Parents and teenagers want a first flying camera: something to fly in the living room or over the lawn on a calm day, with a live picture on a phone. They crash often, and they share the room with children, pets and furniture. We need a ready-to-fly camera quadcopter with propeller guards.

It is a cheap product, sold in a gift box. On the shelf it should look like a finished gadget, with some bright, metallic-looking trim. In the air its lights must be visible from below. Owners want to fly again at once when a charge is used up, and to change a broken propeller with one small screwdriver. No bare cell may be within a child's reach.

It works with our existing 2.4 GHz handset and our USB charger, which charges one lithium cell to 4.2 V. A simple 0.3 MP picture is enough.

The maker is an ordinary toy factory with moulding, finishing and assembly halls. Nearby suppliers offer metal pressing, turning, casting, wire work, plating, painting, sheet and foam forming, circuit boards and catalogue parts.

| Target | Value |
|---|---|
| Yearly volume | 100,000 |
| Size, everything fitted | within 350 x 350 x 110 mm |
| Mass, ready to fly | at most 160 g |
| Hover on one charge | 0.12 h (7 min) |
| Full lift against weight | at least 1.3 |
| Sideways push on a guard before a blade touches it | at least 3 N |
| Blocked propeller | all motors off within 0.1 s |
| Landing | belly clear of 40 mm grass |
| Drop | 1 m onto a wooden floor, still flies |
| Surroundings | dry, 0 to 40 °C |

**Design reasoning**

**Seven minutes from one cell**

The charger fixes a single lithium cell, nominally 3.7 V. Mass and hover time pull against each other, so I start with the rotors. My first mass budget is 120 g, but I size the lift for the 160 g limit: 1.57 N to hover and 1.3 times that, 2.04 N or 0.51 N a rotor, at full throttle.

The simplest drive is a small propeller straight on a small brushed motor. For a given lift, the ideal hover power goes with one over the diameter. A 60 mm propeller therefore needs 137/60 = 2.3 times the air power of a 137 mm one. With large rotors I expect 17 W in hover at about 138 g, some 2 W of it for lights, camera and electronics. Small ones would bring that to about 36 W, and a 2.2 Wh cell would be empty in under 4 minutes. Large propellers it is.

Four 137 mm propellers on a 156 mm square leave 19 mm between neighbouring tips. With guards the craft is 315 mm wide, within the 350 mm limit.

A large propeller can't sit directly on a cheap motor. It needs 4.3 mN m in hover, and a 7 x 20 mm coreless motor gives only about 3 mN m even when blocked. So each rotor gets one spur stage of 8 and 53 teeth, ratio 6.6. At full throttle the rotor takes 6.5 mN m at 5,650 rpm, so the motor gives 1.0 mN m at 37,400 rpm. It draws 1.85 A there and loses 1.0 V in its 0.55 ohm winding. The remaining 2.7 V would turn it at about 40,000 rpm, which leaves a little for leads, switch and friction. Each rotor then lifts 0.51 N, 2.04 N in all.

**Keeping a tiny mesh true on a thin arm**

The teeth are module 0.3 on 9.15 mm centres, with 0.07 mm of backlash drawn. If the motor sat in one shell and the rotor shaft in the other, a bent arm would close that. One carrier therefore holds the motor and both rotor bushes, and screws into the pod as a unit. It is moulded in glass-filled nylon, so that its press seats lose little grip when warm or damp. But at the loose end of its tolerance the motor's seat has only 0.03 mm, which heat and damp use up, and a bush's has almost none. Those bores must be held closer, or the seats glued. The motor's seat is held within a 0.12 mm zone from the lower bush. That can take 0.04 mm of the backlash; whether the other 0.03 mm covers tooth errors and swelling has to be worked out.

The wheel is acetal and the pinion nylon. Blocked, the rotor takes 20 mN m, so the tooth force is 20/7.95 = 2.5 N. On a 2.4 mm face, with a form factor near 0.3, that is about 12 MPa, against some 40 MPa at yield for damp nylon and more for acetal.

The 2.5 mm stainless shaft runs in two oiled bronze bushes, 16.7 mm apart between middles. Its head lies under the wheel's hub, so lift can't draw it through. Two flats drive the polypropylene propeller, and an M1.4 screw in the shaft's end keeps it on. A pushed-on spinner hides the screw and has nicks for a fingernail. One pip or two on blade and arm show which propeller goes where.

**A hollow cross in two halves**

The body must carry four arms, hide the leads and weigh little. An open tray with a cover over its middle only is easy to mould, but its open arms twist. At 80 mm from the middle an arm is 16 mm wide and 14.5 mm high with a 0.9 mm wall. As a closed tube it is some two hundred times stiffer in torsion than the same wall slit open. Two ABS shells that part on a level seam gain part of that, as far as the joints keep the seam from sliding. I use three screws an arm, small tabs that centre the upper shell, and a fourth screw in each pod.

At 100,000 a year injection moulding suits nearly every plastic piece. It asks for even walls, about 1° of draft and rounded inside corners. The trim is chrome-plated ABS: separate rings and bands, so that the shells need no masking. The belly dome and arm lenses are clear polystyrene.

**Guards that don't fill the sky**

A full hoop round each rotor would protect best, but it adds plastic at the longest lever and needs room between the rotors. I guard only the outer 92° of each disc. The bows reach just past straight sideways and straight ahead, so a flat wall meets a bow before a blade. A chair leg can still enter between two guards, and fingers can reach the blades from above and below. That was my trade-off, but with children in the room it can't stand as it is. Each guard must become a closed hoop, drawn in where two meet, since at the bow's radius they would overlap by 3 mm. The other 268° are some 366 mm of rod, 1.4 g a guard. Held only at the bow's ends, that rod would bend into the blades at far less than 3 N. It needs struts of its own, and their path under the disc and their weight have to be worked out. Grilles are too heavy: eight of them, with bars 1 mm square and 5 mm gaps, would weigh about 22 g, all that the 160 g limit leaves, before hoops and cell. So fingers can still get in from above and below. A square blade edge would meet them with two sharp corners, so the edges are full rounds of 0.36 mm radius and the tips thin out in a curve. They are still to be tried on a dummy finger at full throttle. The box must carry a warning to keep fingers, hair and pets away from turning propellers.

The bow stands at tip height, 8.6 mm clear of the blades. Its struts run low under the disc and rise only near and beyond the tips. The guards are polypropylene, which bends before it breaks. Near 0 °C its plain grade turns brittle, so an impact grade must be chosen. Two barbed prongs on each slide into the pod and are pinched between the shells, and a firm pull frees them. A child can pull too, so the closed guards must also be screwed on.

**Landing, lights and battery**

Two polypropylene skids put the seam 71 mm above the ground and the dome, the lowest part of the body, at 47 mm.

A cell fixed in the hull with a charging socket would save a connector, but then the owner waits out every charge. I put the 600 mAh cell in a tray that slides out at the tail. Its lid is welded on, and the vent slots are only 1.2 mm wide. The tray's rim runs under two lips, so it enters one way up, and two sprung fingers hold it. The pull that frees it is still to be tested. Current peaks at 10.5 A, so the plug has two 7 A blades for each pole, 14 A in all.

**Electronics without a soldering iron**

One board lies over the battery bay with the controller, gyro, barometer, radio and four motor switches. Each motor has its own shunt. If one draws over 2.5 A, or twice what its throttle asks, for 20 ms, all four stop. A blocked winding then takes 5.6² x 0.55 x 0.02 = 0.345 J, which warms it by some 2 K.

That cut-off is firmware, and a hung controller would leave a blocked motor running. So a comparator reads the same shunts, smoothed over 25 ms, and at 2.7 A it holds all four motor switches off by itself. A motor blocked in hover, at 78 % throttle, passes 5.6 x 0.78² = 3.4 A through its shunt and is cut in about 30 ms, or 50 ms on a fresh cell. At full throttle the comparator trips in about 6 ms, before the firmware does. A warm winding draws less, so the comparator may trip later or not at all. Below 69 % throttle even a cold one passes less than 2.7 A, and there the firmware stands alone. A watchdog that shuts the motor switches when the controller hangs must close this gap; it isn't in the model yet.

The camera is a bought WiFi module in the nose. Motor leads have two-way plugs, lights three-way and the camera four-way, so each kind's socket is easy to tell. Each arm's four leads lie in a notched rib, clear of the screw bosses.

**Building and mending it**

The drives are built on the bench. The lower shell takes trim, lenses, lights, camera, drives and board. Then the plugs go in and the button is pushed onto its switch. The upper shell closes over them and is screwed from below. Cups, caps, propellers, skids, guards and battery follow from outside. A propeller is one screw. A worn motor means opening the hull, though without soldering. Brushes wear, so this will happen. After how many flights is to be tested, and whether the buyer takes that is still to be asked.

**Check against the brief**

- Size: met, 315 x 315 x 98 mm.
- Mass: met on paper, about 138 g. That is 15 % over my first budget of 120 g; to be weighed. Only 22 g are left for the closed guards and the larger cell, so with them it is open.
- Hover: missed with an old or cold cell. It takes 0.12 h x 17 W = 2.04 Wh of the cell's 2.22 Wh. On paper 8 % is left, but an old or cold cell will fall short. The cell must grow, and its tray and bay with it; discharge tests at 0 °C and the weight of the new guards must show by how much.
- Lift: met at 3.7 V as drawn, where 2.04 N against 1.35 N is 1.5. With the closed guards and the larger cell it is open: at 160 g it would be just 1.3, with nothing to spare. It sinks as the cell empties, so the end of a flight is to be tested.
- Guard push: I estimate 3.8 N at the side as drawn; to be tested on the closed guards. Up or down, a bow yields at an estimated 2.7 N, only twice the craft's weight.
- Guards in a room with children: missed. Between two guards a hand or a chair leg still reaches the blades from the side. The closed hoops' struts, weight and screws have to be worked out. Even then fingers can get in from above and below, and the rounded blades are still to be tried on a dummy finger.
- Blocked propeller: set to 20 ms in firmware, with the comparator behind it at about 50 ms or less from hover throttle up with cold windings; both to be tested, the comparator with the controller halted. Below 69 % throttle the firmware has no second circuit behind it until the watchdog is added.
- Grass: met, 47 mm.
- Drop: open. A bow that took the 1.35 J of 1 m alone, yielding at 2.7 N, would have to give 0.5 m, so it would stay bent. The closed guards' struts must be sized for this, and the drop then tested.
- Dry use, 0 to 40 °C: to be tested. The pods are open to dust and damp.
- Charger and handset: the cell suits 4.2 V and the radio is 2.4 GHz; pairing, and the fit of the battery's plug to the charger, to be tested.
- Picture, lights and trim: met, with a 0.3 MP module, a belly dome and four arm lights. The live picture on a phone is to be tested with the handset on.
- Cell enclosed, propeller with one screwdriver: met, by a welded lid and a single screw. Flying on at once takes a spare battery, which must be added to the box.
- Volume: the processes suit 100,000 a year. Price: not costed.

I haven't yet drawn the closed guards with their screws, or the larger cell, into the model below. Both hold up its release: the guards for the sake of fingers, the cell for the seven minutes. So do the blades' trial on a dummy finger, the drives' press seats and the watchdog.

design.py (build123d, millimetres) builds the pieces and their assembly, and ends with product, the parts list, where each made piece names the folder of its shop programs. Its other words: bodies: what moves as one, the first standing still; joins: how the copies of a body hold; joints: a tree, each at 0 in the pose drawn; after: joints that move first; holds_by: the pair that keeps a setting, or hand, or load; couples: gears, screws, belts and cables; cables: drawn only; order: each copy with the way it comes from, and how far; show: about six seconds of the product at work; comes_out: pulls right out; limbs: a latch, tab or flap that bends as part of its piece; yearly: how many are made in a year; spec: the ratings, loads, sizes and flows of such a product; drives: what moves each axis; balances: it walks, flies, swims or balances; tolerances: datums, sizes and fits that matter, by piece. Part 1 of 3:

FILE: design.py
"""S7 toy camera quadcopter: two moulded shells, four geared rotors, guards, skids and a light dome."""

import math
from bisect import bisect
from functools import cache

from build123d import *


# Heights count from the seam between the shells. On an arm, x runs outward from the middle of the body;
# in a pod, outward from the rotor shaft. The nose is at -y, the battery tray at +y.
SEAM = 71  # over the floor
SHAFT_SQUARE = 156
REACH = SHAFT_SQUARE / math.sqrt(2)
ARM_ANGLES = (45, 135, 225, 315)
BLADE_ANGLES = (126, 35, 133, 40)
HANDS = (1, -1, 1, -1)  # 1 turns anticlockwise from above
WALL = 0.9
DRAFT, SHUT_OFF = 1, 4  # of walls, and of a mould's faces where steel shuts on steel
PLAY = 0.1
CORNER, ROOT_CORNER = 0.5, 0.3  # inside radii, where walls meet, and at the root of a low step or a finger

# Self-tapping screws: thread, pilot hole, clear hole, well for the head
BIG, BIG_PILOT, BIG_CLEAR, BIG_WELL, BIG_BOSS = 1.7, 1.35, 1.9, 3.5, 3.6
SMALL, SMALL_PILOT, SMALL_CLEAR, SMALL_WELL, SMALL_BOSS = 1.4, 1.1, 1.55, 3.0, 3.1
PILOT_DEPTH = 5.3

# Hull. Its waists are hyperbolas, x * y = spread in an arm's axes. Rows: radius, spread, height, depth
HULL = [(14, 625, 14.2, 19.6), (24, 625, 13.2, 17.6), (33, 625, 11.7, 14.6), (42, 598, 10.2, 12.6), (50, 592, 9.2, 11.4),
        (61, 606, 8.1, 9.9), (80, 648, 6.8, 7.7), (89, 680, 6.4, 7.1), (94, 765, 6.3, 6.9), (100, 1040, 6.2, 6.8)]
HULL_STATIONS = (14, 17, 20, 23, 26, 30, 34, 39, 45, 52, 60, 69, 77, 84, 89, 93, 96, 99)
HULL_FULLNESS = 2.5  # 2 is an ellipse
HULL_LEAN = 0.03  # draft at the seam
SHELL_SCREWS = ((38.7, 10.9), (38.7, -10.9), (90, 0))
SHELL_SCREW_SEAT, SHELL_PILOTS = -1.5, (6.8, 6.8, 5.2)  # cored up to the wall
RIB_STATIONS, RIB_DEPTH, RIB_THICK, RIB_TAB = (53, 68, 82), 2.5, 0.9, 1.2
NOTCH_X, NOTCH_WIDE, NOTCH_FLOOR, NOTCH_CHEEK = 55.6, 2.9, -1.4, 1  # the rib that keeps an arm's four leads together
PIP_D, PIP_HIGH, PIP_PITCH, ARM_PIP_X, BLADE_PIP_R = 0.9, 0.25, 1.8, 85, 12

# Bright trim
BAND_FROM, BAND_TO, BAND_SUNK, BAND_PROUD = 28.5, {1: 32.2, -1: 33}, 0.4, 0.68
BAND_PEG, BAND_PEG_Y, BAND_PEG_END = 1.6, 6, {1: 8.6, -1: -11.4}
RING_IN, RING_OUT, RING_SEAT, RING_TOP = 21, 23.6, 11.7, 13.7
RING_PEG, RING_PEG_END, RING_PEG_HOLE = ((RING_IN + RING_OUT) / 2, 0), RING_SEAT - 1.8, 2  # on each arm; the crown centres the ring, and the pegs only clock it
CROWN = 15.2
BUTTON_Y, BUTTON_D, BUTTON_TOP, BUTTON_SEAT = -13, 9.6, 15.2, 11.6
BUTTON_FREE, BUTTON_GAP = 0.4, 0.3  # over its flange and round it, so that no stack of tolerances holds the switch down
BUTTON_SOCKET = 2.4  # its stem is pushed this far onto the switch's plunger

# Belly
COLLAR_OUT, COLLAR_IN, COLLAR_END = 25.8, 24.6, -18.7
COLLAR_GATE_R, GATE_POCKET_DEEP, GATE_POCKET_ANGLE = 25, 0.5, 6  # the dome ring has a pocket for each of the collar's four gates
FLOOR = -12.5  # top of the floor between battery bay and light dome
DOME_R, DOME_EDGE, DOME_APEX, DOME_FLANGE = 23.1, -21, -24, -16.6
CLIP_WIDE, CLIP_IN, CLIP_OUT, CLIP_CATCH, CLIP_BARB = 5, 23.45, 24.45, -10.5, 0.5  # two clips hold the dome ring
CLIP_ROOM = 0.25  # between barb and ledge, so that every ring clicks in
DOME_GATE_FLAT = 23.8  # on the dome's flange, so that the gate's stub clears the collar
LIGHT_WALL = 0.85  # of the dome and the lenses
LIGHT_BOARD_D, LIGHT_BOARD_TOP, LIGHT_BOARD_T = 41, -17, 0.8
LIGHT_SCREWS = ((0, 15), (0, -15))
LIGHT_PADS = ((15.6, -7), (14.4, -9.1))
FLOOR_WINDOWS = ((0, 20, 23), (19.4, 6, 17), (-19.4, 6, 17))  # x, wide, long; the light's leads pass one
LENS_X, LENS_LONG, LENS_WIDE, LENS_SEAT = 72.6, 28, 5.6, -5
LENS_FACE, LENS_SLOPE = -8.8, 6
LENS_LUG_X, LENS_LUG_LONG, LENS_LUG_IN = 8.6, 2.2, 1.3  # four lugs carry the light strip
STRIP_LONG, STRIP_WIDE, STRIP_T, STRIP_CORNER = 27, 5.2, 0.8, 1.5
STRIP_PADS = ((-11.4, 0), (-9.2, 0))

# Pods are drops in plan. Rows: height, middle and radius of the round, middle and radius of the nose
POD_R = 16.2
POD_TOP, POD_FLOOR, CUP_FOOT = 6.6, -7.4, -14
UPPER_POD = [(0, 0, POD_R, -12, 9), (2.3, 0, 16, -11.8, 8.7), (4.5, 0, 15.5, -11.4, 8.3), (POD_TOP, 0, 14.7, -10.8, 7.7)]
LOWER_POD = [UPPER_POD[0], (-3.4, -0.2, 15.7, -11.8, 8.1), (POD_FLOOR, -0.9, 14.5, -11.6, 6.2)]
CUP = [LOWER_POD[-1], (-10.4, -1.5, 13.4, -11.6, 5.6), (-12.8, -2.1, 12.4, -11.7, 5.1), (CUP_FOOT, -2.3, 11.7, -11.7, 4.6)]
CUP_WALL = 0.95
CUP_SLOT_R, CUP_SLOT_WIDE, CUP_SLOTS = 7.8, 1.5, ((-42, 84), (80, 68), (212, 68))
CUP_NOSE_X, CUP_VENT_R, CUP_VENT_ANGLES, CUP_VENT_TOP, CUP_VENT_D = CUP[-1][3], 3.6, (122, 180, 238), -12.4, 1.7
CUP_SCREW_X, CUP_SCREW_SEAT, CUP_BOSS_D, CUP_BOSS_END = -4.6, -14.4, 5, -15.5
CAP_SEAT, CAP_TOP, CAP_CROWN_TOP = 6, 14.4, 15.4
CAP = [(CAP_SEAT, 0, 13.6, -10.6, 6.8), (8.6, 0, 13.4, -10.6, 6.7), (11.1, 0, 12.8, -10.6, 6.5), (13.1, 0, 11.3, -10.7, 6.2), (CAP_TOP, 0, 9, -10.9, 5.6)]
CAP_CROWN_X, CAP_CROWN_D, CAP_CROWN_LEAN, CAP_BORE, CAP_ROOF = -2.2, 15.2, 50, 7.2, 1.1
CAP_VENT_X, CAP_VENT_R, CAP_VENT_D, CAP_VENT_ANGLES = -1, 10.2, 3.1, (0, 56, 116, -116, -56)
CAP_NOSE_VENTS, CAP_NOSE_VENT_D = ((-12.7, 3.8), (-12.7, -3.8)), 2
CAP_SCREW_X, CAP_SCREW_SEAT, CAP_SCREW_RIM = -14.3, 13.5, 0.3
CAP_NOTCH_WIDE, CAP_NOTCH_HIGH, CAP_DENT_X, CAP_DENT = 2.4, 1.6, -10.5, 1.2  # a notch to prise it off, and a dent in its crown
POD_SCREW_X, DECK_FROM = 11.2, 4.2  # a screw under the gear cup draws the shells shut on the guard's prongs
GEAR_WELL_R, STRAP_WIDE, STRAP_T, STRAP_BOSS_TOP, STAY_ANGLE, STAY_LONG = 8.7, 3, 1.1, -10.4, 131, 8.5
STRAP_FOOT = CUP_FOOT + CUP_WALL + 0.05

# Drive, one spur stage
MODULE, PINION_TEETH, GEAR_TEETH, SHIFT, BACKLASH = 0.3, 8, 53, 0.3, 0.07
RATIO = GEAR_TEETH / PINION_TEETH
MOTOR_X = -MODULE * (PINION_TEETH + GEAR_TEETH) / 2
MOTOR_D, MOTOR_LONG, MOTOR_SHAFT, MOTOR_SHAFT_OUT, MOTOR_FACE = 7, 20, 1, 5, -7.6
MOTOR_LAND = 2.9  # the part of its seat that has no draft
PINION_BOTTOM, PINION_WIDE, PINION_BORE = -11.7, 3, MOTOR_SHAFT - 0.05
GEAR_BOTTOM, GEAR_WIDE, GEAR_WEB, GEAR_RIM_IN, GEAR_HUB_D, GEAR_HUB_TOP = -11.3, 2.4, 0.9, 6.45, 4.7, -6
SHAFT_D, SHAFT_HEAD_D, SHAFT_HEAD_T, SHAFT_TOP, SHAFT_POINT = 2.5, 3.4, 0.6, 20, 0.15
FLATS, FLATS_FROM = 2.1, 16  # across the two flats that drive the propeller
PROP_SCREW, PROP_SCREW_PITCH, PROP_SCREW_LONG, TAP_DEPTH, TAP_DRILL_DEPTH = 1.4, 0.3, 4, 3.5, 4.5  # M1.4, in the shaft's end
SHAFT_FOOT = GEAR_BOTTOM + GEAR_WIDE - GEAR_WEB
BUSH_D, BUSH_LONG, BUSH_PROUD = 4, 3, 0.3
HUB_BOTTOM = 14
BUSH_LEVELS = (GEAR_HUB_TOP + 0.2, HUB_BOTTOM - 0.1 - BUSH_LONG)  # 0.3 of end play
CARRIER_SEAT, CARRIER_EARS, CARRIER_EAR_T, SLEEVE_TOP = -2, ((1.3, 11.2), (1.3, -11.2)), 1.1, 2.5
GRIP, BUSH_GRIP = 0.06, 0.04  # interference of press fits in plastic; damp and heat take 0.03 of it from the motor's seat
SPINNER_GRIP = 0.09  # on the hub's soft spigot
PINION_BAND, MOTOR_BAND, GRIP_GRADE = (-0.04, 0.02), (-0.055, 0.03), 11  # under and over the drawn bore; the ISO grade of the bushes' and spinners' fits
MOTOR_POSITION = 0.12  # the zone of its seat's axis, from the lower bush

# Propeller, from the blades' plane. Rows: radius, leading edge, trailing edge, angle, thickness, rise
PROP_Z, PROP_R, BLADE_STEP = 20, 68.5, 3
BLADE = [(3, 3.2, -3.9, 11, 1.7, -0.7), (9, 5.7, -7.5, 20, 1.35, -0.3), (15, 7.3, -10.9, 24, 1.1, 0), (21, 7.8, -12.8, 23.5, 0.95, 0),
         (27, 7.5, -12.3, 22.5, 0.9, 0), (33, 7.1, -11.2, 21, 0.85, 0), (39, 6.7, -10.1, 19, 0.85, 0), (45, 6.2, -9.1, 17.5, 0.8, 0),
         (51, 5.8, -8.1, 16, 0.8, 0), (57, 5.3, -7, 14.5, 0.8, 0), (63, 4.9, -6, 13.5, 0.8, 0), (69, 4.5, -5, 12.5, 0.8, 0)]
BLADE_EDGE, BLADE_CAMBER, BLADE_CORNER = 0.72, 0.05, 2.5  # the edges are full rounds, for the sake of fingers
BLADE_TIP = ((0, 1), (25, 1), (45, 1), (65, 0.94), (78, 0.55), (90, 0.25))  # angle round the tip's corners, share of the thickness
HUB_D, HUB_DISC_D, HUB_DISC_FROM, HUB_DISC_TO = 6.4, 11.2, -2, 1
HUB_SPIGOT_D, HUB_SPIGOT_HIGH, HUB_WELL, HUB_WEB, HUB_PLAY = 5.2, 3, 2.8, 1.2, 0.04  # the screw draws the web onto the shaft's end
SPINNER_D, SPINNER_HIGH, SPINNER_NICK, SPINNER_NICK_ANGLES = 9.6, 6, 0.8, (45, 135)

# Guard. Its rods are ovals that stand on edge: wide, deep
BOW_R, BOW_Z, BOW_HALF_ANGLE, BOW = 78.3, 20, 46, (2.3, 2.4)
STRUT_ROOT, STRUT_KNEE, CENTRE_ROOT, CENTRE_FORK, BRANCH_ROOT, BRANCH_END = (2.2, 4.2), (2.2, 3.4), (2.2, 4.4), (2.2, 3.8), (1.9, 3.2), (1.9, 2)
GUARD_ROOT_Z = -0.4
SIDE_STRUT = [(11.8, 13.1, GUARD_ROOT_Z), (34.2, 48.8, 5), (39.3, 56, 9.6), (43.2, 59.7, 15.4), (48, 60.7, 19.3)]
FORK = (64, 0, 4.6)
BRANCH = [FORK, (70, 3.2, 7.4), (74.4, 6.8, 13.6), (77.6, 10.4, BOW_Z)]  # it stays low until it is past the blades' tips
GUARD_COLLAR_OUT, GUARD_COLLAR_HIGH, GUARD_COLLAR_HALF_ANGLE = 19.2, 4.6, 53
LUG_WIDE, LUG_END, LUG_HIGH = 5.6, 18.6, 2
PRONG_Y, PRONG_WIDE, PRONG_TIP, PRONG_LEAD_IN, BARB, BARB_X = 8.6, 1.4, 4.5, 0.4, 0.4, 7.4
PRONG_BOTTOM, PRONG_TOP, PRONG_PINCH = GUARD_ROOT_Z - GUARD_COLLAR_HIGH / 2, GUARD_ROOT_Z + GUARD_COLLAR_HIGH / 2, 0.04  # between a rib of each shell

# Skid
SKID_SEAT_X, SKID_SEAT_Z, SKID_FOOT_D, SKID_FOOT_T = 46, -14.7, 12.4, 2.2
SKID_SCREW_SEAT = SKID_SEAT_Z - 1
LEG_TOP, RAIL_X, RAIL_HALF, SKID_BEND = 35.4, 43.4, 45, 8
RAIL_WIDE, RAIL_HIGH, LEG_WIDE, LEG_DEEP = 4.5, 4.2, 6.2, 6.6
SKID_GROOVE, SKID_GROOVE_FLOOR, SKID_GROOVE_RUN_OUT = 2, 0.6, 1

CELL_LONG, CELL_WIDE, CELL_HIGH, CELL_Y = 37, 25, 8, 8
TRAY_HALF, TRAY_END, TRAY_BOTTOM, TRAY_SIDE_TOP, TRAY_NOSE, TRAY_NOSE_ANGLE = 14.5, -14.2, FLOOR + PLAY, -6.5, 1.3, 30
TRAY_WALL = 1
LID_TOP, LID_LAP, LID_SEAT_Y = -2, 1.2, (-6, 18)  # it leaves the cell 0.5 to swell
LID_END, LID_END_ANGLE = 35.2, 20  # its sides stop short of the tray's round corners
PACK_VENTS, PACK_VENT_PITCH, PACK_VENT_WIDE, PACK_VENT_LONG = 7, 3.2, 1.2, 28
TAB_WIDE, TAB_END, TAB_BOTTOM, TAB_T, TAB_CORNER, NAIL_RIDGE = 7, 36.6, -11.7, 1.3, 2.8, 1.5
BAY_HALF, BAY_ROOF, BAY_ROOF_X, BAY_ROOF_Y = TRAY_HALF + 0.3, LID_TOP + 0.2, 6, (22.5, 29.5, 33.5)  # two ribs over the mouth, with a ramp
LIP_WIDE, LIP_T, LIP_Z, LIP_Y, LIP_RAMP = 1, 1.3, TRAY_SIDE_TOP + 0.15, (-13, 18.6), 3  # the tray's rim runs under the lips, and only one way up
LATCH_X, LATCH_END, LATCH_Y, LATCH_CATCH, LATCH_TOP = 12.8, -26, -24.2, 0.45, -7
LATCH_T, LATCH_BEND = 1.4, 3.6
BLADES, BLADE_PITCH = 4, 2.5  # of the battery's connector: minus, plus, plus, minus
PLUG_WIDE, PLUG_HIGH, PLUG_LONG = BLADES * BLADE_PITCH + 0.6, 3.6, 7.4
PLUG_Z = TRAY_SIDE_TOP + PLUG_HIGH / 2
SOCKET_Y, SOCKET_LONG, SOCKET_WALL, SOCKET_MOUTH, SOCKET_LEGS_Y = TRAY_END - 0.5, 6.3, 1, 0.5, -17.7

# Flight board and camera
BOARD_WIDE, BOARD_LONG, BOARD_T, BOARD_CORNER, BOARD_Z = 48, 43, 0.8, 6, 0
QUARTERS = ((1, 1), (-1, 1), (-1, -1), (1, -1))
BOARD_SCREWS = [(x * 17.1, y * 14.2) for x, y in QUARTERS]
AERIAL_PAD = (-12.9, -4.2)
BAROMETER_AT = (7.6, -6)
SWITCH_HIGH, SWITCH_TRAVEL, PLUNGER_D = 9.5, 0.25, 3.5
CAMERA_Y, CAMERA_WIDE, CAMERA_HIGH, CAMERA_T, CAMERA_NOSE_D = -27.5, 17, 13, 1, 4.4
MOTOR_LEAD, BATTERY_LEAD, THIN_LEAD = 0.7, 1, 0.5

# Sockets of 1.2 mm pitch, whose plugs go in from above: x, y, turn (at 0 the leads leave toward -y)
MOTOR_WAYS, LIGHT_WAYS, CAMERA_WAYS = 2, 3, 4
SIDE_SOCKET_X = 20.5
MOTOR_SOCKETS = [(x * SIDE_SOCKET_X, y * 7.8, 90 * x) for x, y in QUARTERS]
LIGHT_SOCKETS = [*[(x * 10.9, y * 17.9, 90 + 90 * y) for x, y in QUARTERS], (SIDE_SOCKET_X, 0, 90)]  # four arms and the belly
CAMERA_SOCKET = (-SIDE_SOCKET_X, 0, -90)
WAY_PITCH, POCKET_FRONT, POCKET_BACK, POCKET_FLOOR, LEAD_Z = 1.2, 1.3, -2.1, 0.3, 0.95

UP = (Align.CENTER, Align.CENTER, Align.MIN)
ARMS = [Location((0, 0, 0), (0, 0, angle)) for angle in ARM_ANGLES]
POD = Location((REACH, 0, 0))
PODS = [arm * POD for arm in ARMS]


def on(frames, *points):
    """The places of points in each of the frames."""
    return [frame * Location(Vector(*point)) for frame in frames for point in points]


def post(d, z0, z1, draft=DRAFT):
    """A round of diameter d at z0 that narrows toward z1 by the draft; a negative draft widens it."""
    r0, r1 = d / 2, d / 2 - abs(z1 - z0) * math.tan(math.radians(draft))
    with BuildPart() as part:
        with BuildSketch(Plane.XZ):
            Polygon((0, z0), (r0, z0), (r1, z1), (0, z1), align=None)
        revolve(axis=Axis.Z)
    return part.part


def slab(x0, x1, y0, y1, z0, z1, draft=DRAFT):
    """A block of that plan at z0 that narrows toward z1 by the draft; a negative draft widens it."""
    lean = 2 * abs(z1 - z0) * math.tan(math.radians(draft))
    with BuildPart() as part:
        for z, less in ((z0, 0), (z1, lean)):
            with BuildSketch(Plane(((x0 + x1) / 2, (y0 + y1) / 2, z))):
                Rectangle(abs(x1 - x0) - less, abs(y1 - y0) - less)
        loft(ruled=True)
    return part.part


def around(edges, r0, r1, x=0):
    """The edges that run round an upright axis at x, between two radii."""
    return ShapeList(e for e in edges if abs((e % 0.5).Z) < 0.5 and all(r0 < math.hypot((e @ t).X - x, (e @ t).Y) < r1 for t in (0, 0.3, 0.7, 1)))


def drop(z, x, r, nose_x, nose_r, inset=0):
    """A pod's outline at one height: the round, the nose and their two tangents."""
    r, nose_r = r - inset, nose_r - inset
    sin = (r - nose_r) / (x - nose_x)
    cos = math.sqrt(1 - sin * sin)
    a, b = (x - r * sin, r * cos), (nose_x - nose_r * sin, nose_r * cos)
    with BuildSketch(Plane.XY.offset(z)) as outline:
        with BuildLine():
            ThreePointArc((a[0], -a[1]), (x + r, 0), a)
            Line(a, b)
            ThreePointArc(b, (nose_x - nose_r, 0), (b[0], -b[1]))
            Line((b[0], -b[1]), (a[0], -a[1]))
        make_face()
    return outline.sketch.face()


@cache
def pod_form(rows, inset=0, floor=None):
    """A pod, cup or cap, solid, from its open side to its closed one; with an inset, the room in it, which ends at floor."""
    way = math.copysign(1, rows[-1][0] - rows[0][0])
    sections = []
    for k, row in enumerate(rows):
        before, after = rows[max(k - 1, 0)], rows[min(k + 1, len(rows) - 1)]
        lean = math.atan2(before[2] - after[2], abs(after[0] - before[0])) * (k > 0)
        z, x, r, nose_x, nose_r = row
        sections.append(drop(z - way * inset * math.sin(lean), x, r - inset * math.cos(lean), nose_x, nose_r - inset))
    with BuildPart() as form:
        loft(sections)
        if inset:
            end = rows[-1][0] - way * inset if floor is None else floor
            split(bisect_by=Plane.XY.offset(end), keep=Keep.BOTTOM if way > 0 else Keep.TOP)
    return form.part


def pod_room(rows, wall, floor=None):
    """The room in a pod or cup, rounded where its wall meets its floor."""
    with BuildPart() as room:
        add(pod_form(tuple(rows), wall, floor))
        fillet(room.faces().sort_by(Axis.Z)[-1 if rows[-1][0] > rows[0][0] else 0].edges(), CORNER)
    return room.part


def smooth(table, radius, column):
    """A smooth curve through one column of a table."""
    k = min(max(bisect([row[0] for row in table], radius) - 1, 0), len(table) - 2)
    rate = lambda i: (table[i + 1][column] - table[i][column]) / (table[i + 1][0] - table[i][0])
    blend = lambda p, q: 2 * p * q / (p + q) if p * q > 0 else 0
    start, end = blend(rate(max(k - 1, 0)), rate(k)), blend(rate(k), rate(min(k + 1, len(table) - 2)))
    step = table[k + 1][0] - table[k][0]
    t = (radius - table[k][0]) / step
    return (1 - t) ** 2 * ((1 + 2 * t) * table[k][column] + t * step * start) + t * t * ((3 - 2 * t) * table[k + 1][column] + (t - 1) * step * end)


def hull_point(x, angle, side, inset=0):
    """A point of an arm's section: angle 0 lies on the seam, 90 on the spine. Side 1 is the upper shell."""
    cos, sin = math.cos(math.radians(angle)), math.sin(math.radians(angle))
    size = (abs(cos) ** HULL_FULLNESS + abs(sin) ** HULL_FULLNESS) ** (1 / HULL_FULLNESS)
    across, high, y = cos / size * (1 - HULL_LEAN * sin / size), round(sin / size, 9), 0
    for _ in range(20):
        radius = math.hypot(x, y)
        y = across * (smooth(HULL, radius, 1) - inset * radius) / x
    return Vector(x, y, side * high * (smooth(HULL, radius, 2 if side > 0 else 3) - inset))


def quarter(solid):
    """What one arm has of a solid, mitred where it meets its neighbours."""
    with BuildPart() as part:
        with BuildSketch(Plane.XY.offset(-30)):
            Polygon((0, 0), (REACH, -REACH), (REACH, REACH), align=None)
        extrude(amount=60)
        add(solid, mode=Mode.INTERSECT)
    return part.part


def all_arms(solid):
    with BuildPart() as part:
        add([solid.rotate(Axis.Z, angle, transform=True) for angle in ARM_ANGLES])
    return part.part


@cache
def arm_form(side, inset=0):
    """Half an arm, solid."""
    sections = []
    for x in HULL_STATIONS:
        points = [hull_point(x, angle, side, inset) for angle in range(0, 181, 10)]
        arch = Edge.make_spline(points, parameters=list(range(len(points))))
        sections.append(Face(Wire([arch, Edge.make_line(points[-1], points[0])])))
    with BuildPart() as arm:
        loft(sections)
    return quarter(arm.part)


def core_form(side, inset):
    """The plain middle between the arms."""
    return post(2 * RING_IN, 0, RING_SEAT - inset if side > 0 else FLOOR - WALL + inset, 0)


@cache
def hull_form(side, inset=0):
    with BuildPart() as hull:
        add([all_arms(arm_form(side, inset)), core_form(side, inset)])
    return hull.part


def band_zone(side, grow):
    """The slice of an arm in which its band lies."""
    return slab(BAND_FROM - grow, BAND_TO[side] + grow, -24, 24, -side, side * 18, -DRAFT if grow < WALL else DRAFT)


@cache
def band_groove(side, inset):
    with BuildPart() as groove:
        add(band_zone(side, inset * 1.3 + PLAY / 2))
        add(arm_form(side, inset + BAND_SUNK), mode=Mode.SUBTRACT)
    return groove.part


def crown(inset):
    """The disc inside the top ring."""
    foot = RING_SEAT - 0.4 - 2 * inset
    with BuildPart() as disc:
        with BuildSketch(Plane.XZ) as profile:
            with BuildLine():
                edge = (RING_IN - PLAY - inset, RING_TOP - 0.1 - inset * 0.85)
                top = TangentArc((0, CROWN - inset), edge, tangent=(1, 0))
                Polyline(top @ 1, (edge[0] + 0.05, foot), (0, foot), top @ 0)
            make_face()
            if inset == WALL:
                fillet(profile.vertices().sort_by_distance((edge[0], edge[1], 0))[0], CORNER)
        revolve(axis=Axis.Z)
    return disc.part


@cache
def upper_form(inset=0):
    """A quarter of the upper shell without its crown, solid; with an inset, the room under it."""
    groove = RING_OUT + PLAY + inset
    with BuildPart() as form:
        add([arm_form(1, inset), quarter(core_form(1, inset))])
        add(post(2 * groove, RING_SEAT - inset, 20, -DRAFT), mode=Mode.SUBTRACT)
        if inset in (0, WALL):
            foot, *top = around(form.edges(), groove - PLAY, groove + PLAY).group_by(Axis.Z)
            fillet(top[-1] if inset else foot, ROOT_CORNER)
            add(band_groove(1, inset), mode=Mode.SUBTRACT)
        with Locations(POD):
            add(pod_room(UPPER_POD, WALL, CAP_SEAT - WALL) if inset == WALL else pod_form(tuple(UPPER_POD), inset, CAP_SEAT - inset))
    return form.part


@cache
def lower_form(inset=0):
    """A quarter of the lower shell, solid; with an inset, the room in it."""
    well, seat = COLLAR_IN + inset, SKID_FOOT_D / 2 + WALL - 1.1 * inset
    with BuildPart() as form:
        add([arm_form(-1, inset), quarter(core_form(-1, inset))])
        if not inset:
            add(quarter(post(2 * COLLAR_OUT, COLLAR_END, FLOOR, -8)))
            fillet(around(form.edges(), COLLAR_OUT + PLAY, COLLAR_OUT + 1), CORNER)
        add(post(2 * well, FLOOR - WALL + inset, -25, -DRAFT), mode=Mode.SUBTRACT)
        with Locations((SKID_SEAT_X, 0)):
            add(post(2 * seat, SKID_SEAT_Z + (inset or -0.6), -8.5 + inset, -8))
        if inset in (0, WALL):  # the inside corners of the dome's well and the skid's seat
            fillet(around(form.edges(), well - PLAY, well + PLAY).group_by(Axis.Z)[0 if inset else -1], CORNER)
            fillet(around(form.edges(), seat - PLAY, seat + 1, SKID_SEAT_X).group_by(Axis.Z)[0 if inset else -1], CORNER)
            add(band_groove(-1, inset), mode=Mode.SUBTRACT)
        with Locations(POD):
            add(pod_room(LOWER_POD, WALL) if inset == WALL else pod_form(tuple(LOWER_POD), inset))
    return form.part


@cache
def mid_wall(side):
    """A shell, solid up to the middle of its wall, where its ribs and bosses end."""
    return all_arms(upper_form(WALL / 2)) + crown(WALL / 2) if side > 0 else all_arms(lower_form(WALL / 2))


def lug(side):
    """The block on a pod that clocks the guard."""
    return slab(POD_R - 0.8, LUG_END, -LUG_WIDE / 2, LUG_WIDE / 2, 0, side * LUG_HIGH)


def pips(hand, first):
    """Where the pips of one hand stand along an arm or a blade."""
    return [first + k * PIP_PITCH for k in range(1 if hand > 0 else 2)]


def upper_arm():
    with BuildPart() as inside:
        with Locations(*SHELL_SCREWS):
            add(post(BIG_BOSS, 0, 12, -DRAFT))
        with Locations(POD):
            add([slab(DECK_FROM + 0.2, POD_R, s * PRONG_Y - RIB_THICK / 2, s * PRONG_Y + RIB_THICK / 2, PRONG_TOP - PRONG_PINCH, CAP_SEAT, -DRAFT) for s in (1, -1)])
            with Locations((POD_SCREW_X, 0)):
                add(post(SMALL_BOSS, 0, CAP_SEAT, -DRAFT))
        add(upper_form(WALL / 2), mode=Mode.INTERSECT)
    with BuildPart() as opening:
        extrude(drop(CAP_SEAT - 2, *CAP[0][1:], 1.2), amount=3, dir=(0, 0, 1))
        add(slab(DECK_FROM, POD_R, -POD_R, POD_R, 0, CAP_TOP, 0), mode=Mode.SUBTRACT)  # the deck that carries the guard's ribs stays
        extrude(drop(*CAP[0], -PLAY), amount=2, dir=(0, 0, 1))  # the cap's seat
    with BuildPart() as arm:
        add(upper_form())
        add(upper_form(WALL), mode=Mode.SUBTRACT)
        add([inside.part, POD * lug(1)])
        with Locations(POD):
            add([opening.part, *prong_slots(1), Pos(POD_SCREW_X, 0) * post(SMALL_PILOT, 0, CAP_SEAT - WALL, 0)], mode=Mode.SUBTRACT)
        add([Pos(place) * post(BIG_PILOT + 0.05, 0, depth, 0.6) for place, depth in zip(SHELL_SCREWS, SHELL_PILOTS)], mode=Mode.SUBTRACT)
        with Locations(*band_pegs(1)):
            add(post(BAND_PEG + PLAY, 5, 15, 0), mode=Mode.SUBTRACT)
        with Locations(RING_PEG):
            add(post(RING_PEG_HOLE, 5, 15, 0), mode=Mode.SUBTRACT)
    return arm.part


@cache
def make_upper_shell():
    front, knee, back = BAY_ROOF_Y
    with BuildPart() as ramps:  # what the ribs over the bay's mouth have below the seam
        with BuildSketch(Plane.YZ):
            Polygon((front + 0.05, BAY_ROOF), (knee, BAY_ROOF), (back, 0), (front, 0), align=None)
        extrude(amount=BAY_ROOF_X + RIB_THICK / 2, both=True)
        add(slab(RIB_THICK / 2 - BAY_ROOF_X, BAY_ROOF_X - RIB_THICK / 2, 0, 40, BAY_ROOF, 0, 0), mode=Mode.SUBTRACT)
    with BuildPart() as inside:
        add([slab(s * BAY_ROOF_X - RIB_THICK / 2, s * BAY_ROOF_X + RIB_THICK / 2, front, 40, 0, CROWN, -0.5) for s in (1, -1)])
        with Locations((0, BUTTON_Y)):
            add(post(BUTTON_D + 2 * (BUTTON_GAP + WALL), BUTTON_SEAT + BUTTON_FREE, CROWN, -DRAFT))  # the button's guide
        add(slab(-0.5, 0.5, CAMERA_Y - 1.5, CAMERA_Y + 1.5, CAMERA_HIGH / 2 + PLAY, 14, -DRAFT))  # keeps the camera down
        add(mid_wall(1), mode=Mode.INTERSECT)
        add(ramps.part)
    with BuildPart() as shell:
        add([all_arms(upper_arm()), crown(0)])
        fillet(around(shell.edges(), RING_IN - 2 * PLAY, RING_IN).group_by(Axis.Z)[0], ROOT_CORNER)
        add(crown(WALL), mode=Mode.SUBTRACT)
        add([inside.part, *[arm * Pos(x, 0, smooth(HULL, x, 2)) * post(PIP_D, -WALL / 2, PIP_HIGH, 10) for arm, hand in zip(ARMS, HANDS) for x in pips(hand, ARM_PIP_X)]])
        bore, foot = BUTTON_D + 2 * BUTTON_GAP, BUTTON_SEAT + BUTTON_FREE
        add([Pos(0, BUTTON_Y) * post(bore, foot, CROWN + 1, 0.5), Pos(0, BUTTON_Y) * post(bore + 0.6, foot, foot + 0.6, 35), camera_window()], mode=Mode.SUBTRACT)
    return shell.part


def band_pegs(side):
    return [((BAND_FROM + BAND_TO[side]) / 2, y) for y in (BAND_PEG_Y, -BAND_PEG_Y)]


def camera_window():
    with BuildPart() as window:
        with BuildSketch(Plane.XZ.offset(-CAMERA_Y + 4)):
            Circle(CAMERA_NOSE_D / 2 + 0.2)
        extrude(amount=6)
    return window.part


def bay_mouth(grow=0):
    """The opening in the tail that the tray's face closes."""
    return slab(-BAY_HALF - grow, BAY_HALF + grow, 20, 45, FLOOR - grow, 1, -DRAFT)


def lens_outline(z, grow):
    with BuildSketch(Plane.XY.offset(z)) as outline:
        SlotOverall(LENS_LONG + 2 * grow, LENS_WIDE + 2 * grow)
    return outline.sketch


def gear_well(z, inset=0):
    """The opening in a pod's floor through which wheel and motor go down."""
    return drop(z, 0, GEAR_WELL_R, MOTOR_X, MOTOR_D / 2 + 1.4, inset)


def strap_lanes():
    """The slices of a pod in which the stirrup and its two stays stand."""
    stay = slab(0, STAY_LONG, -STRAP_WIDE / 2, STRAP_WIDE / 2, STRAP_FOOT, POD_FLOOR + WALL / 2, -DRAFT)
    return [slab(0, STRAP_WIDE, -12, 12, STRAP_FOOT - 0.5, POD_FLOOR + 1, -DRAFT), *[Location((CUP_SCREW_X, 0, 0), (0, 0, angle)) * stay for angle in (STAY_ANGLE, -STAY_ANGLE)]]


@cache
def pod_strap():
    """The stirrup under the wheel that takes the cup's screw, with two stays beside the pinion, and the rim that centres the cup."""
    bottom, (lane, *stay_lanes) = STRAP_FOOT, strap_lanes()
    with BuildPart() as stays:
        add(stay_lanes)
        loft([gear_well(bottom + STRAP_T, 0.2), gear_well(POD_FLOOR + WALL, 0.05)], ruled=True, mode=Mode.SUBTRACT)
    with BuildPart() as strap:
        add(post(2 * (GEAR_WELL_R + 0.9), bottom, POD_FLOOR + WALL / 2, -3))
        add(lane, mode=Mode.INTERSECT)
        add(slab(CUP_SCREW_X, STRAP_WIDE / 2, -STRAP_WIDE / 2, STRAP_WIDE / 2, bottom, bottom + STRAP_T, 0))
        add(post(2 * GEAR_WELL_R, POD_FLOOR + 1, bottom + STRAP_T, DRAFT), mode=Mode.SUBTRACT)
        add(stays.part)
        with Locations((CUP_SCREW_X, 0)):
            add(post(SMALL_BOSS, CUP_SCREW_SEAT + 0.9, STRAP_BOSS_TOP, 0))
            add(post(SMALL_PILOT, CUP_FOOT, 0, 0), mode=Mode.SUBTRACT)
    with BuildPart() as rim:
        extrude(drop(*CUP[0], WALL + 0.5), amount=0.8, dir=(0, 0, -1))
        extrude(drop(*CUP[0], WALL + 1.4), amount=0.8, dir=(0, 0, -1), mode=Mode.SUBTRACT)
        add(slab(-7, 20, -20, 20, POD_FLOOR - 1, POD_FLOOR + 1, 0), mode=Mode.INTERSECT)
    return [strap.part, rim.part]


def lower_arm():
    with BuildPart() as inside:
        for x, y in SHELL_SCREWS:
            with Locations((x, y)):
                add(post(BIG_WELL + 1.8, 0, -14, -DRAFT))
            if y:
                add(slab(x - 0.5, x + 0.5, y, y * 1.5, 0, -12, -DRAFT))
        with Locations((SKID_SEAT_X, 0)):
            add(post(BIG_BOSS, SKID_SEAT_Z + PILOT_DEPTH + 1, -16, -DRAFT))
        with Locations((LENS_X, 0)):
            add(extrude(lens_outline(LENS_SEAT, 1), amount=-7, taper=-DRAFT, mode=Mode.PRIVATE))
        for x in RIB_STATIONS:
            half = hull_point(x, 0, -1).Y
            for s in (1, -1):
                add(slab(x - RIB_THICK / 2, x + RIB_THICK / 2, s * (half - RIB_DEPTH), s * (half + 1), 0, -12, -DRAFT))
        add(slab(NOTCH_X - 0.4, NOTCH_X + 0.4, -NOTCH_WIDE / 2 - NOTCH_CHEEK, NOTCH_WIDE / 2 + NOTCH_CHEEK, 0, -12, -0.5))
        add(slab(NOTCH_X - 1, NOTCH_X + 1, -NOTCH_WIDE / 2, NOTCH_WIDE / 2, NOTCH_FLOOR, 1, -DRAFT), mode=Mode.SUBTRACT)
        with Locations(POD):
            for x, y in CARRIER_EARS:
                with Locations((x, y)):
                    add(post(SMALL_BOSS, CARRIER_SEAT, -8, -DRAFT))
                add(slab(x - 0.5, x + 0.5, y, y * 1.5, CARRIER_SEAT - 1, -8, -DRAFT))
            with Locations((POD_SCREW_X, 0)):
                add(post(SMALL_WELL + 1.7, 0, -8, -DRAFT))
            beside = PRONG_Y + PRONG_WIDE / 2 + 0.15
            for s in (1, -1):  # each of the guard's prongs lies on a bed, and its barb catches behind a rib
                add(slab(PRONG_TIP, POD_R, s * (PRONG_Y - 0.2), s * (beside + 0.2), PRONG_BOTTOM, -8, -DRAFT))
                add(slab(BARB_X, POD_R, s * beside, s * (beside + RIB_THICK), 0, -8, -DRAFT))
        add(lower_form(WALL / 2), mode=Mode.INTERSECT)
    tabs = [slab(x - RIB_THICK / 2, x + RIB_THICK / 2, s * (half - RIB_DEPTH), s * (half - WALL - 0.25), 0, RIB_TAB, 3)
            for x in RIB_STATIONS for half in [hull_point(x, 0, -1).Y] for s in (1, -1)]  # they centre the upper shell
    with BuildPart() as arm:
        add(lower_form())
        add(lower_form(WALL), mode=Mode.SUBTRACT)
        add(inside.part)
        extrude(POD * gear_well(POD_FLOOR - 1), amount=2.5, dir=(0, 0, 1), mode=Mode.SUBTRACT)
        add([*tabs, *[POD * solid for solid in (*pod_strap(), lug(-1))]])
        with Locations(POD):
            add([*prong_slots(-1), *[Pos(ear) * post(SMALL_PILOT, 0, POD_FLOOR + WALL, 0) for ear in CARRIER_EARS]], mode=Mode.SUBTRACT)
            with Locations((POD_SCREW_X, 0)):
                add([post(SMALL_WELL, SHELL_SCREW_SEAT, -10, -0.5), post(SMALL_CLEAR, 1, -2, 0)], mode=Mode.SUBTRACT)
        with Locations(*SHELL_SCREWS):
            add([post(BIG_WELL, SHELL_SCREW_SEAT, -15, -DRAFT), post(BIG_CLEAR, 1, -2, 0)], mode=Mode.SUBTRACT)
        with Locations((SKID_SEAT_X, 0)):
            add([post(SKID_FOOT_D + 0.2, SKID_SEAT_Z, SKID_SEAT_Z - 2, -3), post(BIG_PILOT, SKID_SEAT_Z - 1, SKID_SEAT_Z + PILOT_DEPTH, 0)], mode=Mode.SUBTRACT)
        with Locations((LENS_X, 0)):
            add(extrude(lens_outline(LENS_SEAT, PLAY), amount=-7, taper=DRAFT, mode=Mode.PRIVATE), mode=Mode.SUBTRACT)
        with Locations(*band_pegs(-1)):
            add(post(BAND_PEG + PLAY, -8, -18, 0), mode=Mode.SUBTRACT)
    return arm.part


def under_lip(s):
    """The room under one of the bay's lips, down through a window in the floor; it ends in the lip's ramp."""
    (front, back), top, foot = LIP_Y, LIP_Z + LIP_T, FLOOR - WALL - CORNER
    inner, outer = BAY_HALF - LIP_WIDE - 0.2, BAY_HALF + 0.02
    draft, lean = [(top - foot) * math.tan(math.radians(angle)) for angle in (DRAFT, SHUT_OFF)]
    with BuildPart() as room:
        with BuildSketch(Plane.YZ):
            Polygon((front - 0.1 - lean, foot), (back + 0.1 + lean, foot), (back + 0.1, top - 0.4), (back - LIP_RAMP, LIP_Z), (front - 0.1, LIP_Z), align=None)
        extrude(amount=2 * BAY_HALF, both=True)
        with BuildSketch(Plane.XZ):
            Polygon(*[(s * x, z) for x, z in ((inner - lean, foot), (outer + draft, foot), (outer, top), (inner, top))][::s], align=None)
        extrude(amount=COLLAR_OUT, both=True, mode=Mode.INTERSECT)
    return room.part


def board_boss_core(grow):
    """The hollow under one of the board's bosses."""
    return post(BIG_BOSS - 2 * WALL + 2 * grow, BOARD_Z - PILOT_DEPTH - WALL + grow, FLOOR - WALL, -DRAFT)


@cache
def make_lower_shell():
    with BuildPart() as inside:
        with Locations(*BOARD_SCREWS):
            add(post(BIG_BOSS, BOARD_Z, -17, -DRAFT))
        for s in (1, -1):
            add(slab(s * (BAY_HALF - 0.05), s * (BAY_HALF + 0.1 + RIB_THICK), LATCH_Y - 0.5, 24, LIP_Z + LIP_T, -18, -0.5))
            add(slab(s * (BAY_HALF - LIP_WIDE), s * (BAY_HALF + 0.5), *LIP_Y, LIP_Z + LIP_T, LIP_Z, 0))
            with BuildSketch(Plane.XY.offset(LATCH_TOP)):  # the ridge that the tray's latch clicks behind
                Polygon(*[(s * x, y) for x, y in latch_ridge()][::s], align=None)
            extrude(amount=-11, taper=-DRAFT)
            add(slab(s * (CAMERA_WIDE / 2 - 1), s * (CAMERA_WIDE / 2 + 1.2), CAMERA_Y - 1.6, CAMERA_Y + 1.6, 0, -18, -DRAFT))
            add(slab(s * 6, s * 7, TRAY_END - 3, TRAY_END - 0.1, FLOOR + 3, FLOOR - WALL, 0))  # the tray stops here, not on the socket
        add(mid_wall(-1), mode=Mode.INTERSECT)
    ledges, gaps = clip_seats()
    with BuildPart() as openings:
        with BuildSketch(Plane.XY.offset(FLOOR - WALL)):
            for x, wide, long in FLOOR_WINDOWS:
                with Locations((x, 0)):
                    RectangleRounded(wide, long, 2)
        extrude(amount=WALL)
        add([gaps, under_lip(1), under_lip(-1), camera_window(), bay_mouth()])
        add(slab(-CAMERA_WIDE / 2 - PLAY, CAMERA_WIDE / 2 + PLAY, CAMERA_Y - CAMERA_T / 2 - 0.05, CAMERA_Y + CAMERA_T / 2 + 0.05, -CAMERA_HIGH / 2, 1, -DRAFT))
        with Locations(*BOARD_SCREWS):
            add([post(BIG_PILOT, BOARD_Z, BOARD_Z - PILOT_DEPTH, 0), board_boss_core(0)])
        with Locations(*LIGHT_SCREWS):
            add(post(SMALL_PILOT, FLOOR + 1, LIGHT_BOARD_TOP, 0))
    with BuildPart() as shell:
        add(all_arms(lower_arm()))
        add([inside.part, *[Pos(place) * post(SMALL_BOSS, LIGHT_BOARD_TOP, FLOOR - WALL, -DRAFT) for place in LIGHT_SCREWS]])
        add(openings.part, mode=Mode.SUBTRACT)
        add(ledges)
    return shell.part


def prong_slots(side):
    """One shell's half of the two slots in a pod's wall; the prongs have room to bend inward."""
    end = PRONG_TOP - PRONG_PINCH if side > 0 else PRONG_BOTTOM
    return [slab(10, POD_R + 1, s * (PRONG_Y - PRONG_WIDE / 2 - 0.7), s * (PRONG_Y + PRONG_WIDE / 2 + 0.08), end, -side, 0) for s in (1, -1)]


def latch_ridge():
    tip, y = LATCH_X + 0.2, LATCH_Y + 1.35
    return [(BAY_HALF + 0.6, y - 1.1), (BAY_HALF + 0.6, y + 1.1), (tip + 0.9, y + 1.1), (tip, y + 0.2), (tip, y - 0.2), (tip + 0.9, y - 1.1)]


def band(side):
    with BuildPart() as strip:
        add(band_zone(side, 0))
        add(arm_form(side, -BAND_PROUD), mode=Mode.INTERSECT)
        add(arm_form(side, BAND_SUNK), mode=Mode.SUBTRACT)
    with BuildPart() as pegs:
        with Locations(*band_pegs(side)):
            add(post(BAND_PEG, BAND_PEG_END[side], side * 18, 0))
        add(arm_form(side), mode=Mode.INTERSECT)
    with BuildPart() as part:
        add([strip.part, pegs.part])
    return part.part


@cache
def make_top_band():
    return band(1)


@cache
def make_belly_band():
    return band(-1)


@cache
def make_tail_band_right():
    """A belly band that stops at the battery tray."""
    with BuildPart() as part:
        add(make_belly_band())
        add(ARMS[0].inverse() * bay_mouth(PLAY), mode=Mode.SUBTRACT)
    return part.part


@cache
def make_tail_band_left():
    with BuildPart() as part:
        add(mirror(make_tail_band_right(), Plane.XZ, mode=Mode.PRIVATE))
    return part.part


@cache
def make_top_ring():
    with BuildPart() as ring:
        with BuildSketch(Plane.XZ):
            with BuildLine():
                Polyline((RING_IN + 0.1, RING_TOP), (RING_IN, RING_SEAT), (RING_OUT, RING_SEAT), (RING_OUT - 0.05, RING_TOP - 0.8))
                RadiusArc((RING_OUT - 0.05, RING_TOP - 0.8), (RING_IN + 0.1, RING_TOP), -3)
            make_face()
        revolve(axis=Axis.Z)
        chamfer(ring.faces().sort_by(Axis.Z)[0].edges(), ROOT_CORNER)
        with Locations(*on(ARMS, RING_PEG)):
            add(post(BAND_PEG, RING_SEAT, RING_PEG_END, 0))
    return ring.part


@cache
def make_power_button():
    """Its hollow stem grips the switch's plunger, so it stands on the board while the top goes on."""
    r, plunger_top, socket = BUTTON_D / 2, BOARD_Z + BOARD_T + SWITCH_HIGH, (PLUNGER_D - GRIP) / 2
    foot, ceiling = plunger_top - BUTTON_SOCKET, BUTTON_TOP - 1.5
    with BuildPart() as button:
        with BuildSketch(Plane.XZ):
            Polygon((0, BUTTON_TOP - 0.1), (r - 1.9, BUTTON_TOP - 0.2), (r - 1.5, BUTTON_TOP - 0.5), (r - 1.1, BUTTON_TOP), (r - 0.5, BUTTON_TOP),
                    (r - 0.05, BUTTON_TOP - 0.5), (r, BUTTON_SEAT), (r + 1.1, BUTTON_SEAT), (r + 1.1, BUTTON_SEAT - 0.9), (r - 0.9, BUTTON_SEAT - 0.9),
                    (r - 1, ceiling), (socket + WALL + 0.1, ceiling), (socket + WALL, foot), (socket + 0.3, foot), (socket, foot + 0.4), (socket, plunger_top),
                    (socket - 0.4, plunger_top), (socket - 0.5, ceiling), (0, ceiling), align=None)
        revolve(axis=Axis.Z)
    return button.part


def clip_lane(grow):
    """The slice across the belly in which the dome ring's clips stand."""
    return slab(-45, 45, -CLIP_WIDE / 2 - grow, CLIP_WIDE / 2 + grow, COLLAR_END, CLIP_CATCH + 3, -DRAFT if grow else DRAFT)


def clip_seats():
    """The two ledges on which the clips catch, and the gaps in the floor that they pass."""
    ledge = CLIP_OUT + PLAY
    with BuildPart() as ledges:
        add(post(2 * ledge + 1.9, CLIP_CATCH - CLIP_ROOM, FLOOR - WALL / 2, -DRAFT))
        add(post(2 * ledge, FLOOR - WALL, CLIP_CATCH + 1, 0), mode=Mode.SUBTRACT)
        add(slab(-30, 30, -CLIP_WIDE / 2 - 0.2, CLIP_WIDE / 2 + 0.2, FLOOR - WALL, 0), mode=Mode.INTERSECT)
    with BuildPart() as gaps:
        add(post(2 * ledge, FLOOR - WALL - CORNER, FLOOR, 0))
        add(post(2 * (CLIP_IN - 2), FLOOR - WALL - CORNER, FLOOR, 0), mode=Mode.SUBTRACT)
        add(slab(-30, 30, -CLIP_WIDE / 2 - 0.6, CLIP_WIDE / 2 + 0.6, FLOOR - WALL - CORNER, 0, 0), mode=Mode.INTERSECT)
    return ledges.part, gaps.part


def gate_pockets():
    """Room in the dome ring's seat for the stubs of the collar's gates; each floor follows the ring's bevel."""
    inner, outer, floor = COLLAR_GATE_R - 0.65, COLLAR_GATE_R + 0.4, COLLAR_END - GATE_POCKET_DEEP
    with BuildPart() as pocket:
        with BuildSketch(Plane.XZ):
            Polygon((inner, floor), (outer - 0.25, floor), (outer, floor + 0.25), (outer + 0.05, DOME_FLANGE), (inner - 0.05, DOME_FLANGE), align=None)
        revolve(axis=Axis.Z, revolution_arc=GATE_POCKET_ANGLE)
    return [pocket.part.rotate(Axis.Z, angle - GATE_POCKET_ANGLE / 2) for angle in ARM_ANGLES]


@cache
def make_dome_ring():
    bore, spigot = DOME_R + 0.05, COLLAR_IN - 0.1
    with BuildPart() as clips:
        with BuildSketch(Plane.XZ):
            Polygon((CLIP_IN, COLLAR_END), (CLIP_OUT, COLLAR_END), (CLIP_OUT, CLIP_CATCH), (CLIP_OUT + CLIP_BARB, CLIP_CATCH), (CLIP_OUT + CLIP_BARB, CLIP_CATCH + 0.55),
                    (CLIP_OUT - 0.15, CLIP_CATCH + 1.9), (CLIP_IN + 0.15, CLIP_CATCH + 1.9), align=None)
        revolve(axis=Axis.Z)
        add(clip_lane(0), mode=Mode.INTERSECT)
    with BuildPart() as ring:
        with BuildSketch(Plane.XZ):
            Polygon((bore, DOME_FLANGE), (bore + 0.05, DOME_EDGE), (bore + 0.8, DOME_EDGE), (COLLAR_OUT, COLLAR_END - 0.5), (COLLAR_OUT, COLLAR_END),
                    (spigot + 0.04, COLLAR_END), (spigot, DOME_FLANGE), align=None)
        revolve(axis=Axis.Z)
        add([clip_lane(1.2), *gate_pockets()], mode=Mode.SUBTRACT)
        add(clips.part)
    return ring.part

def dome_form(inset):
    """The light dome, solid; with an inset, the room in it."""
    r, top = DOME_R - inset, DOME_FLANGE + LIGHT_WALL
    with BuildPart() as form:
        with BuildSketch(Plane.XZ) as profile:
            with BuildLine():
                face = TangentArc((0, DOME_APEX + inset), (r - 0.1, DOME_EDGE - 0.4 + inset), tangent=(1, 0))
                Polyline(face @ 1, (r, top), (0, top), face @ 0)
            make_face()
            fillet(profile.vertices().sort_by_distance((r, DOME_EDGE, 0))[0], 1.6 - inset)
        revolve(axis=Axis.Z)
    return form.part


@cache
def make_light_dome():
    with BuildPart() as dome:
        add(post(2 * (COLLAR_IN - 0.2), DOME_FLANGE, DOME_FLANGE + LIGHT_WALL, 0))
        add(slab(-30, 30, -CLIP_WIDE / 2 - 0.7, CLIP_WIDE / 2 + 0.7, DOME_FLANGE, 0, 0), mode=Mode.SUBTRACT)
        add(slab(-30, 30, DOME_GATE_FLAT, 30, DOME_FLANGE, 0, 0), mode=Mode.SUBTRACT)
        add(dome_form(0))
        add(dome_form(LIGHT_WALL), mode=Mode.SUBTRACT)
    return dome.part


def lens_form(inset):
    """An arm lens, solid; its face follows the slope of the arm. With an inset, the trough in which the lights hang."""
    with BuildPart() as form:
        extrude(lens_outline(LENS_SEAT + LIGHT_WALL, -inset), amount=-8, taper=DRAFT)
        split(bisect_by=Plane((0, 0, LENS_FACE)).rotated((0, -LENS_SLOPE, 0)).offset(inset))
    return form.part


@cache
def make_arm_lens():
    with BuildPart() as trough:
        add(lens_form(LIGHT_WALL))
        with Locations((LENS_LUG_X, 0), (-LENS_LUG_X, 0)):
            add([slab(-LENS_LUG_LONG / 2, LENS_LUG_LONG / 2, s * LENS_LUG_IN, s * LENS_WIDE, LENS_SEAT + LIGHT_WALL, LENS_FACE - 2, -DRAFT) for s in (1, -1)], mode=Mode.SUBTRACT)
    with BuildPart() as lens:
        add(lens_form(0))
        fillet(lens.faces().sort_by(Axis.Z)[0].edges(), 0.5)
        add(slab(-10, 10, -LENS_WIDE / 2 - 1, LENS_WIDE / 2 + 1, LENS_SEAT + LIGHT_WALL, LENS_SEAT))
        add(trough.part, mode=Mode.SUBTRACT)
    return lens.part


def cup_vents():
    """Three slots that run over the edge of a cup's nose."""
    with BuildPart() as vents:
        with BuildSketch(Plane.XY.offset(CUP_VENT_TOP)):
            with Locations(*[Pos(CUP_NOSE_X, 0) * Rot(0, 0, angle) * Pos(CUP_VENT_R + 2, 0) for angle in CUP_VENT_ANGLES]):
                SlotCenterToCenter(4, CUP_VENT_D)
        extrude(amount=CUP_FOOT - CUP_VENT_TOP - 1)
    return vents.solids()


@cache
def make_gear_cup():
    foot_x = CUP[-1][1]
    with BuildPart() as cup:
        add(pod_form(tuple(CUP)))
        add(pod_room(CUP, CUP_WALL), mode=Mode.SUBTRACT)
        with Locations((CUP_SCREW_X, 0)):
            add(post(CUP_BOSS_D, CUP_BOSS_END, CUP_FOOT, -12))
            add(post(SMALL_WELL, CUP_SCREW_SEAT, CUP_BOSS_END - 1, -DRAFT), mode=Mode.SUBTRACT)
            add(post(SMALL_BOSS + PLAY, CUP_SCREW_SEAT + 0.9, CUP_FOOT + 2, -DRAFT), mode=Mode.SUBTRACT)
            add(post(SMALL_CLEAR, CUP_BOSS_END, CUP_FOOT + 2, 0), mode=Mode.SUBTRACT)
        with BuildSketch(Plane.XY.offset(CUP_FOOT - 1)):
            for start, sweep_angle in CUP_SLOTS:
                SlotArc(Edge.make_circle(CUP_SLOT_R, Plane((foot_x, 0, 0)), start, start + sweep_angle), CUP_SLOT_WIDE)
        extrude(amount=6, mode=Mode.SUBTRACT)
        add(cup_vents(), mode=Mode.SUBTRACT)
    return cup.part


@cache
def cap_form(inset):
    """A motor cap, solid, with its round crown; with an inset, the room in it."""
    roof = inset * CAP_ROOF / WALL
    with BuildPart() as form:
        add(pod_form(tuple(CAP), inset, CAP_TOP - roof))
        with Locations((CAP_CROWN_X, 0)):
            add(post(CAP_CROWN_D - inset, CAP_CROWN_TOP - roof, CAP_TOP - 0.8 - roof, -CAP_CROWN_LEAN))
    return form.part


def cap_notch():
    nose = CAP[0][3] - CAP[0][4]
    return slab(nose - 1, nose + 1.5, -CAP_NOTCH_WIDE / 2, CAP_NOTCH_WIDE / 2, CAP_SEAT - 1, CAP_SEAT + CAP_NOTCH_HIGH, 3)


@cache
def make_motor_cap():
    with BuildPart() as cap:
        add(cap_form(0))
        add(cap_form(WALL), mode=Mode.SUBTRACT)
        with Locations((CAP_SCREW_X, 0)):
            add(post(SMALL_WELL + 2 * WALL, CAP_TOP + CAP_SCREW_RIM, MOTOR_FACE + MOTOR_LONG + PLAY, -DRAFT))
            add(post(SMALL_WELL, CAP_SCREW_SEAT, CAP_TOP + 1, -DRAFT), mode=Mode.SUBTRACT)
            add(post(SMALL_CLEAR, CAP_SEAT, CAP_TOP, 0), mode=Mode.SUBTRACT)
        with BuildSketch(Plane.XY.offset(CAP_SEAT + 3)):
            Circle(CAP_BORE / 2)
            with Locations(*[Vector(CAP_VENT_X, 0) + Vector(CAP_VENT_R, 0).rotate(Axis.Z, angle) for angle in CAP_VENT_ANGLES]):
                Circle(CAP_VENT_D / 2)
            with Locations(*CAP_NOSE_VENTS):
                Circle(CAP_NOSE_VENT_D / 2)
        extrude(amount=8, mode=Mode.SUBTRACT)
        with Locations((CAP_DENT_X, 0)):
            add(slab(-CAP_DENT / 2, CAP_DENT / 2, -CAP_DENT / 2, CAP_DENT / 2, CAP_TOP + 0.6, CAP_CROWN_TOP + 1, -3), mode=Mode.SUBTRACT)
        add(cap_notch(), mode=Mode.SUBTRACT)
    return cap.part


@cache
def make_drive_carrier():
    """Holds both bushes and the motor, so that a bent arm can't change the mesh. Glass-filled, so that its seats stay tight when warm or damp."""
    bottom, top = BUSH_LEVELS[0] + BUSH_PROUD, BUSH_LEVELS[1] + BUSH_LONG - BUSH_PROUD
    motor_rear, ledge = MOTOR_FACE + MOTOR_LONG, MOTOR_FACE - 0.8
    ear_x, ear_y = CARRIER_EARS[0]
    with BuildPart() as carrier:
        for end in (top, bottom):
            add(post(BUSH_D + 2.1, CARRIER_SEAT, end))
        with Locations((MOTOR_X, 0)):
            for end in (SLEEVE_TOP, ledge):
                add(post(MOTOR_D + 1.9, CARRIER_SEAT, end))
        with Locations((CAP_SCREW_X, 0)):
            add(post(SMALL_BOSS + 0.4, CARRIER_SEAT, motor_rear + PLAY))
        add(slab(MOTOR_X, 0, -0.7, 0.7, CARRIER_SEAT, SLEEVE_TOP))
        with BuildSketch(Plane.XY.offset(CARRIER_SEAT)):
            with Locations((ear_x, 0)):
                SlotCenterToCenter(2 * ear_y, 4.2, rotation=90)
        extrude(amount=CARRIER_EAR_T)
        add(slab(ear_x - 0.5, ear_x + 0.5, 2.6 - ear_y, ear_y - 2.6, CARRIER_SEAT, CARRIER_SEAT + 2.8))
        with Locations(*CARRIER_EARS):
            add(post(SMALL_CLEAR, CARRIER_SEAT, 0, 0), mode=Mode.SUBTRACT)
        with Locations((MOTOR_X, 0)):
            add(post(MOTOR_D - GRIP, MOTOR_FACE, MOTOR_FACE + MOTOR_LAND, 0), mode=Mode.SUBTRACT)
            add(post(MOTOR_D + 0.02, MOTOR_FACE + MOTOR_LAND, motor_rear + 1, -0.55), mode=Mode.SUBTRACT)
            with PolarLocations(MOTOR_D / 2 - GRIP / 2 + 0.45, 3):  # crush ribs steady the can higher up
                add(post(0.9, MOTOR_FACE + MOTOR_LAND, SLEEVE_TOP - 1, 0))
            add(post(MOTOR_D - 2, ledge, MOTOR_FACE, 0), mode=Mode.SUBTRACT)
        with Locations((CAP_SCREW_X, 0)):
            add(post(SMALL_PILOT, motor_rear + 1, motor_rear - 3.8, 0), mode=Mode.SUBTRACT)
        add(post(SHAFT_D + 0.8, top, bottom, 0.6), mode=Mode.SUBTRACT)
        for end, way in ((bottom, 1), (top, -1)):
            add(post(BUSH_D - BUSH_GRIP, end, end + way * (BUSH_LONG - BUSH_PROUD), 0), mode=Mode.SUBTRACT)
            add(post(BUSH_D + 0.3, end, end + way * 0.4, 30), mode=Mode.SUBTRACT)
    return carrier.part
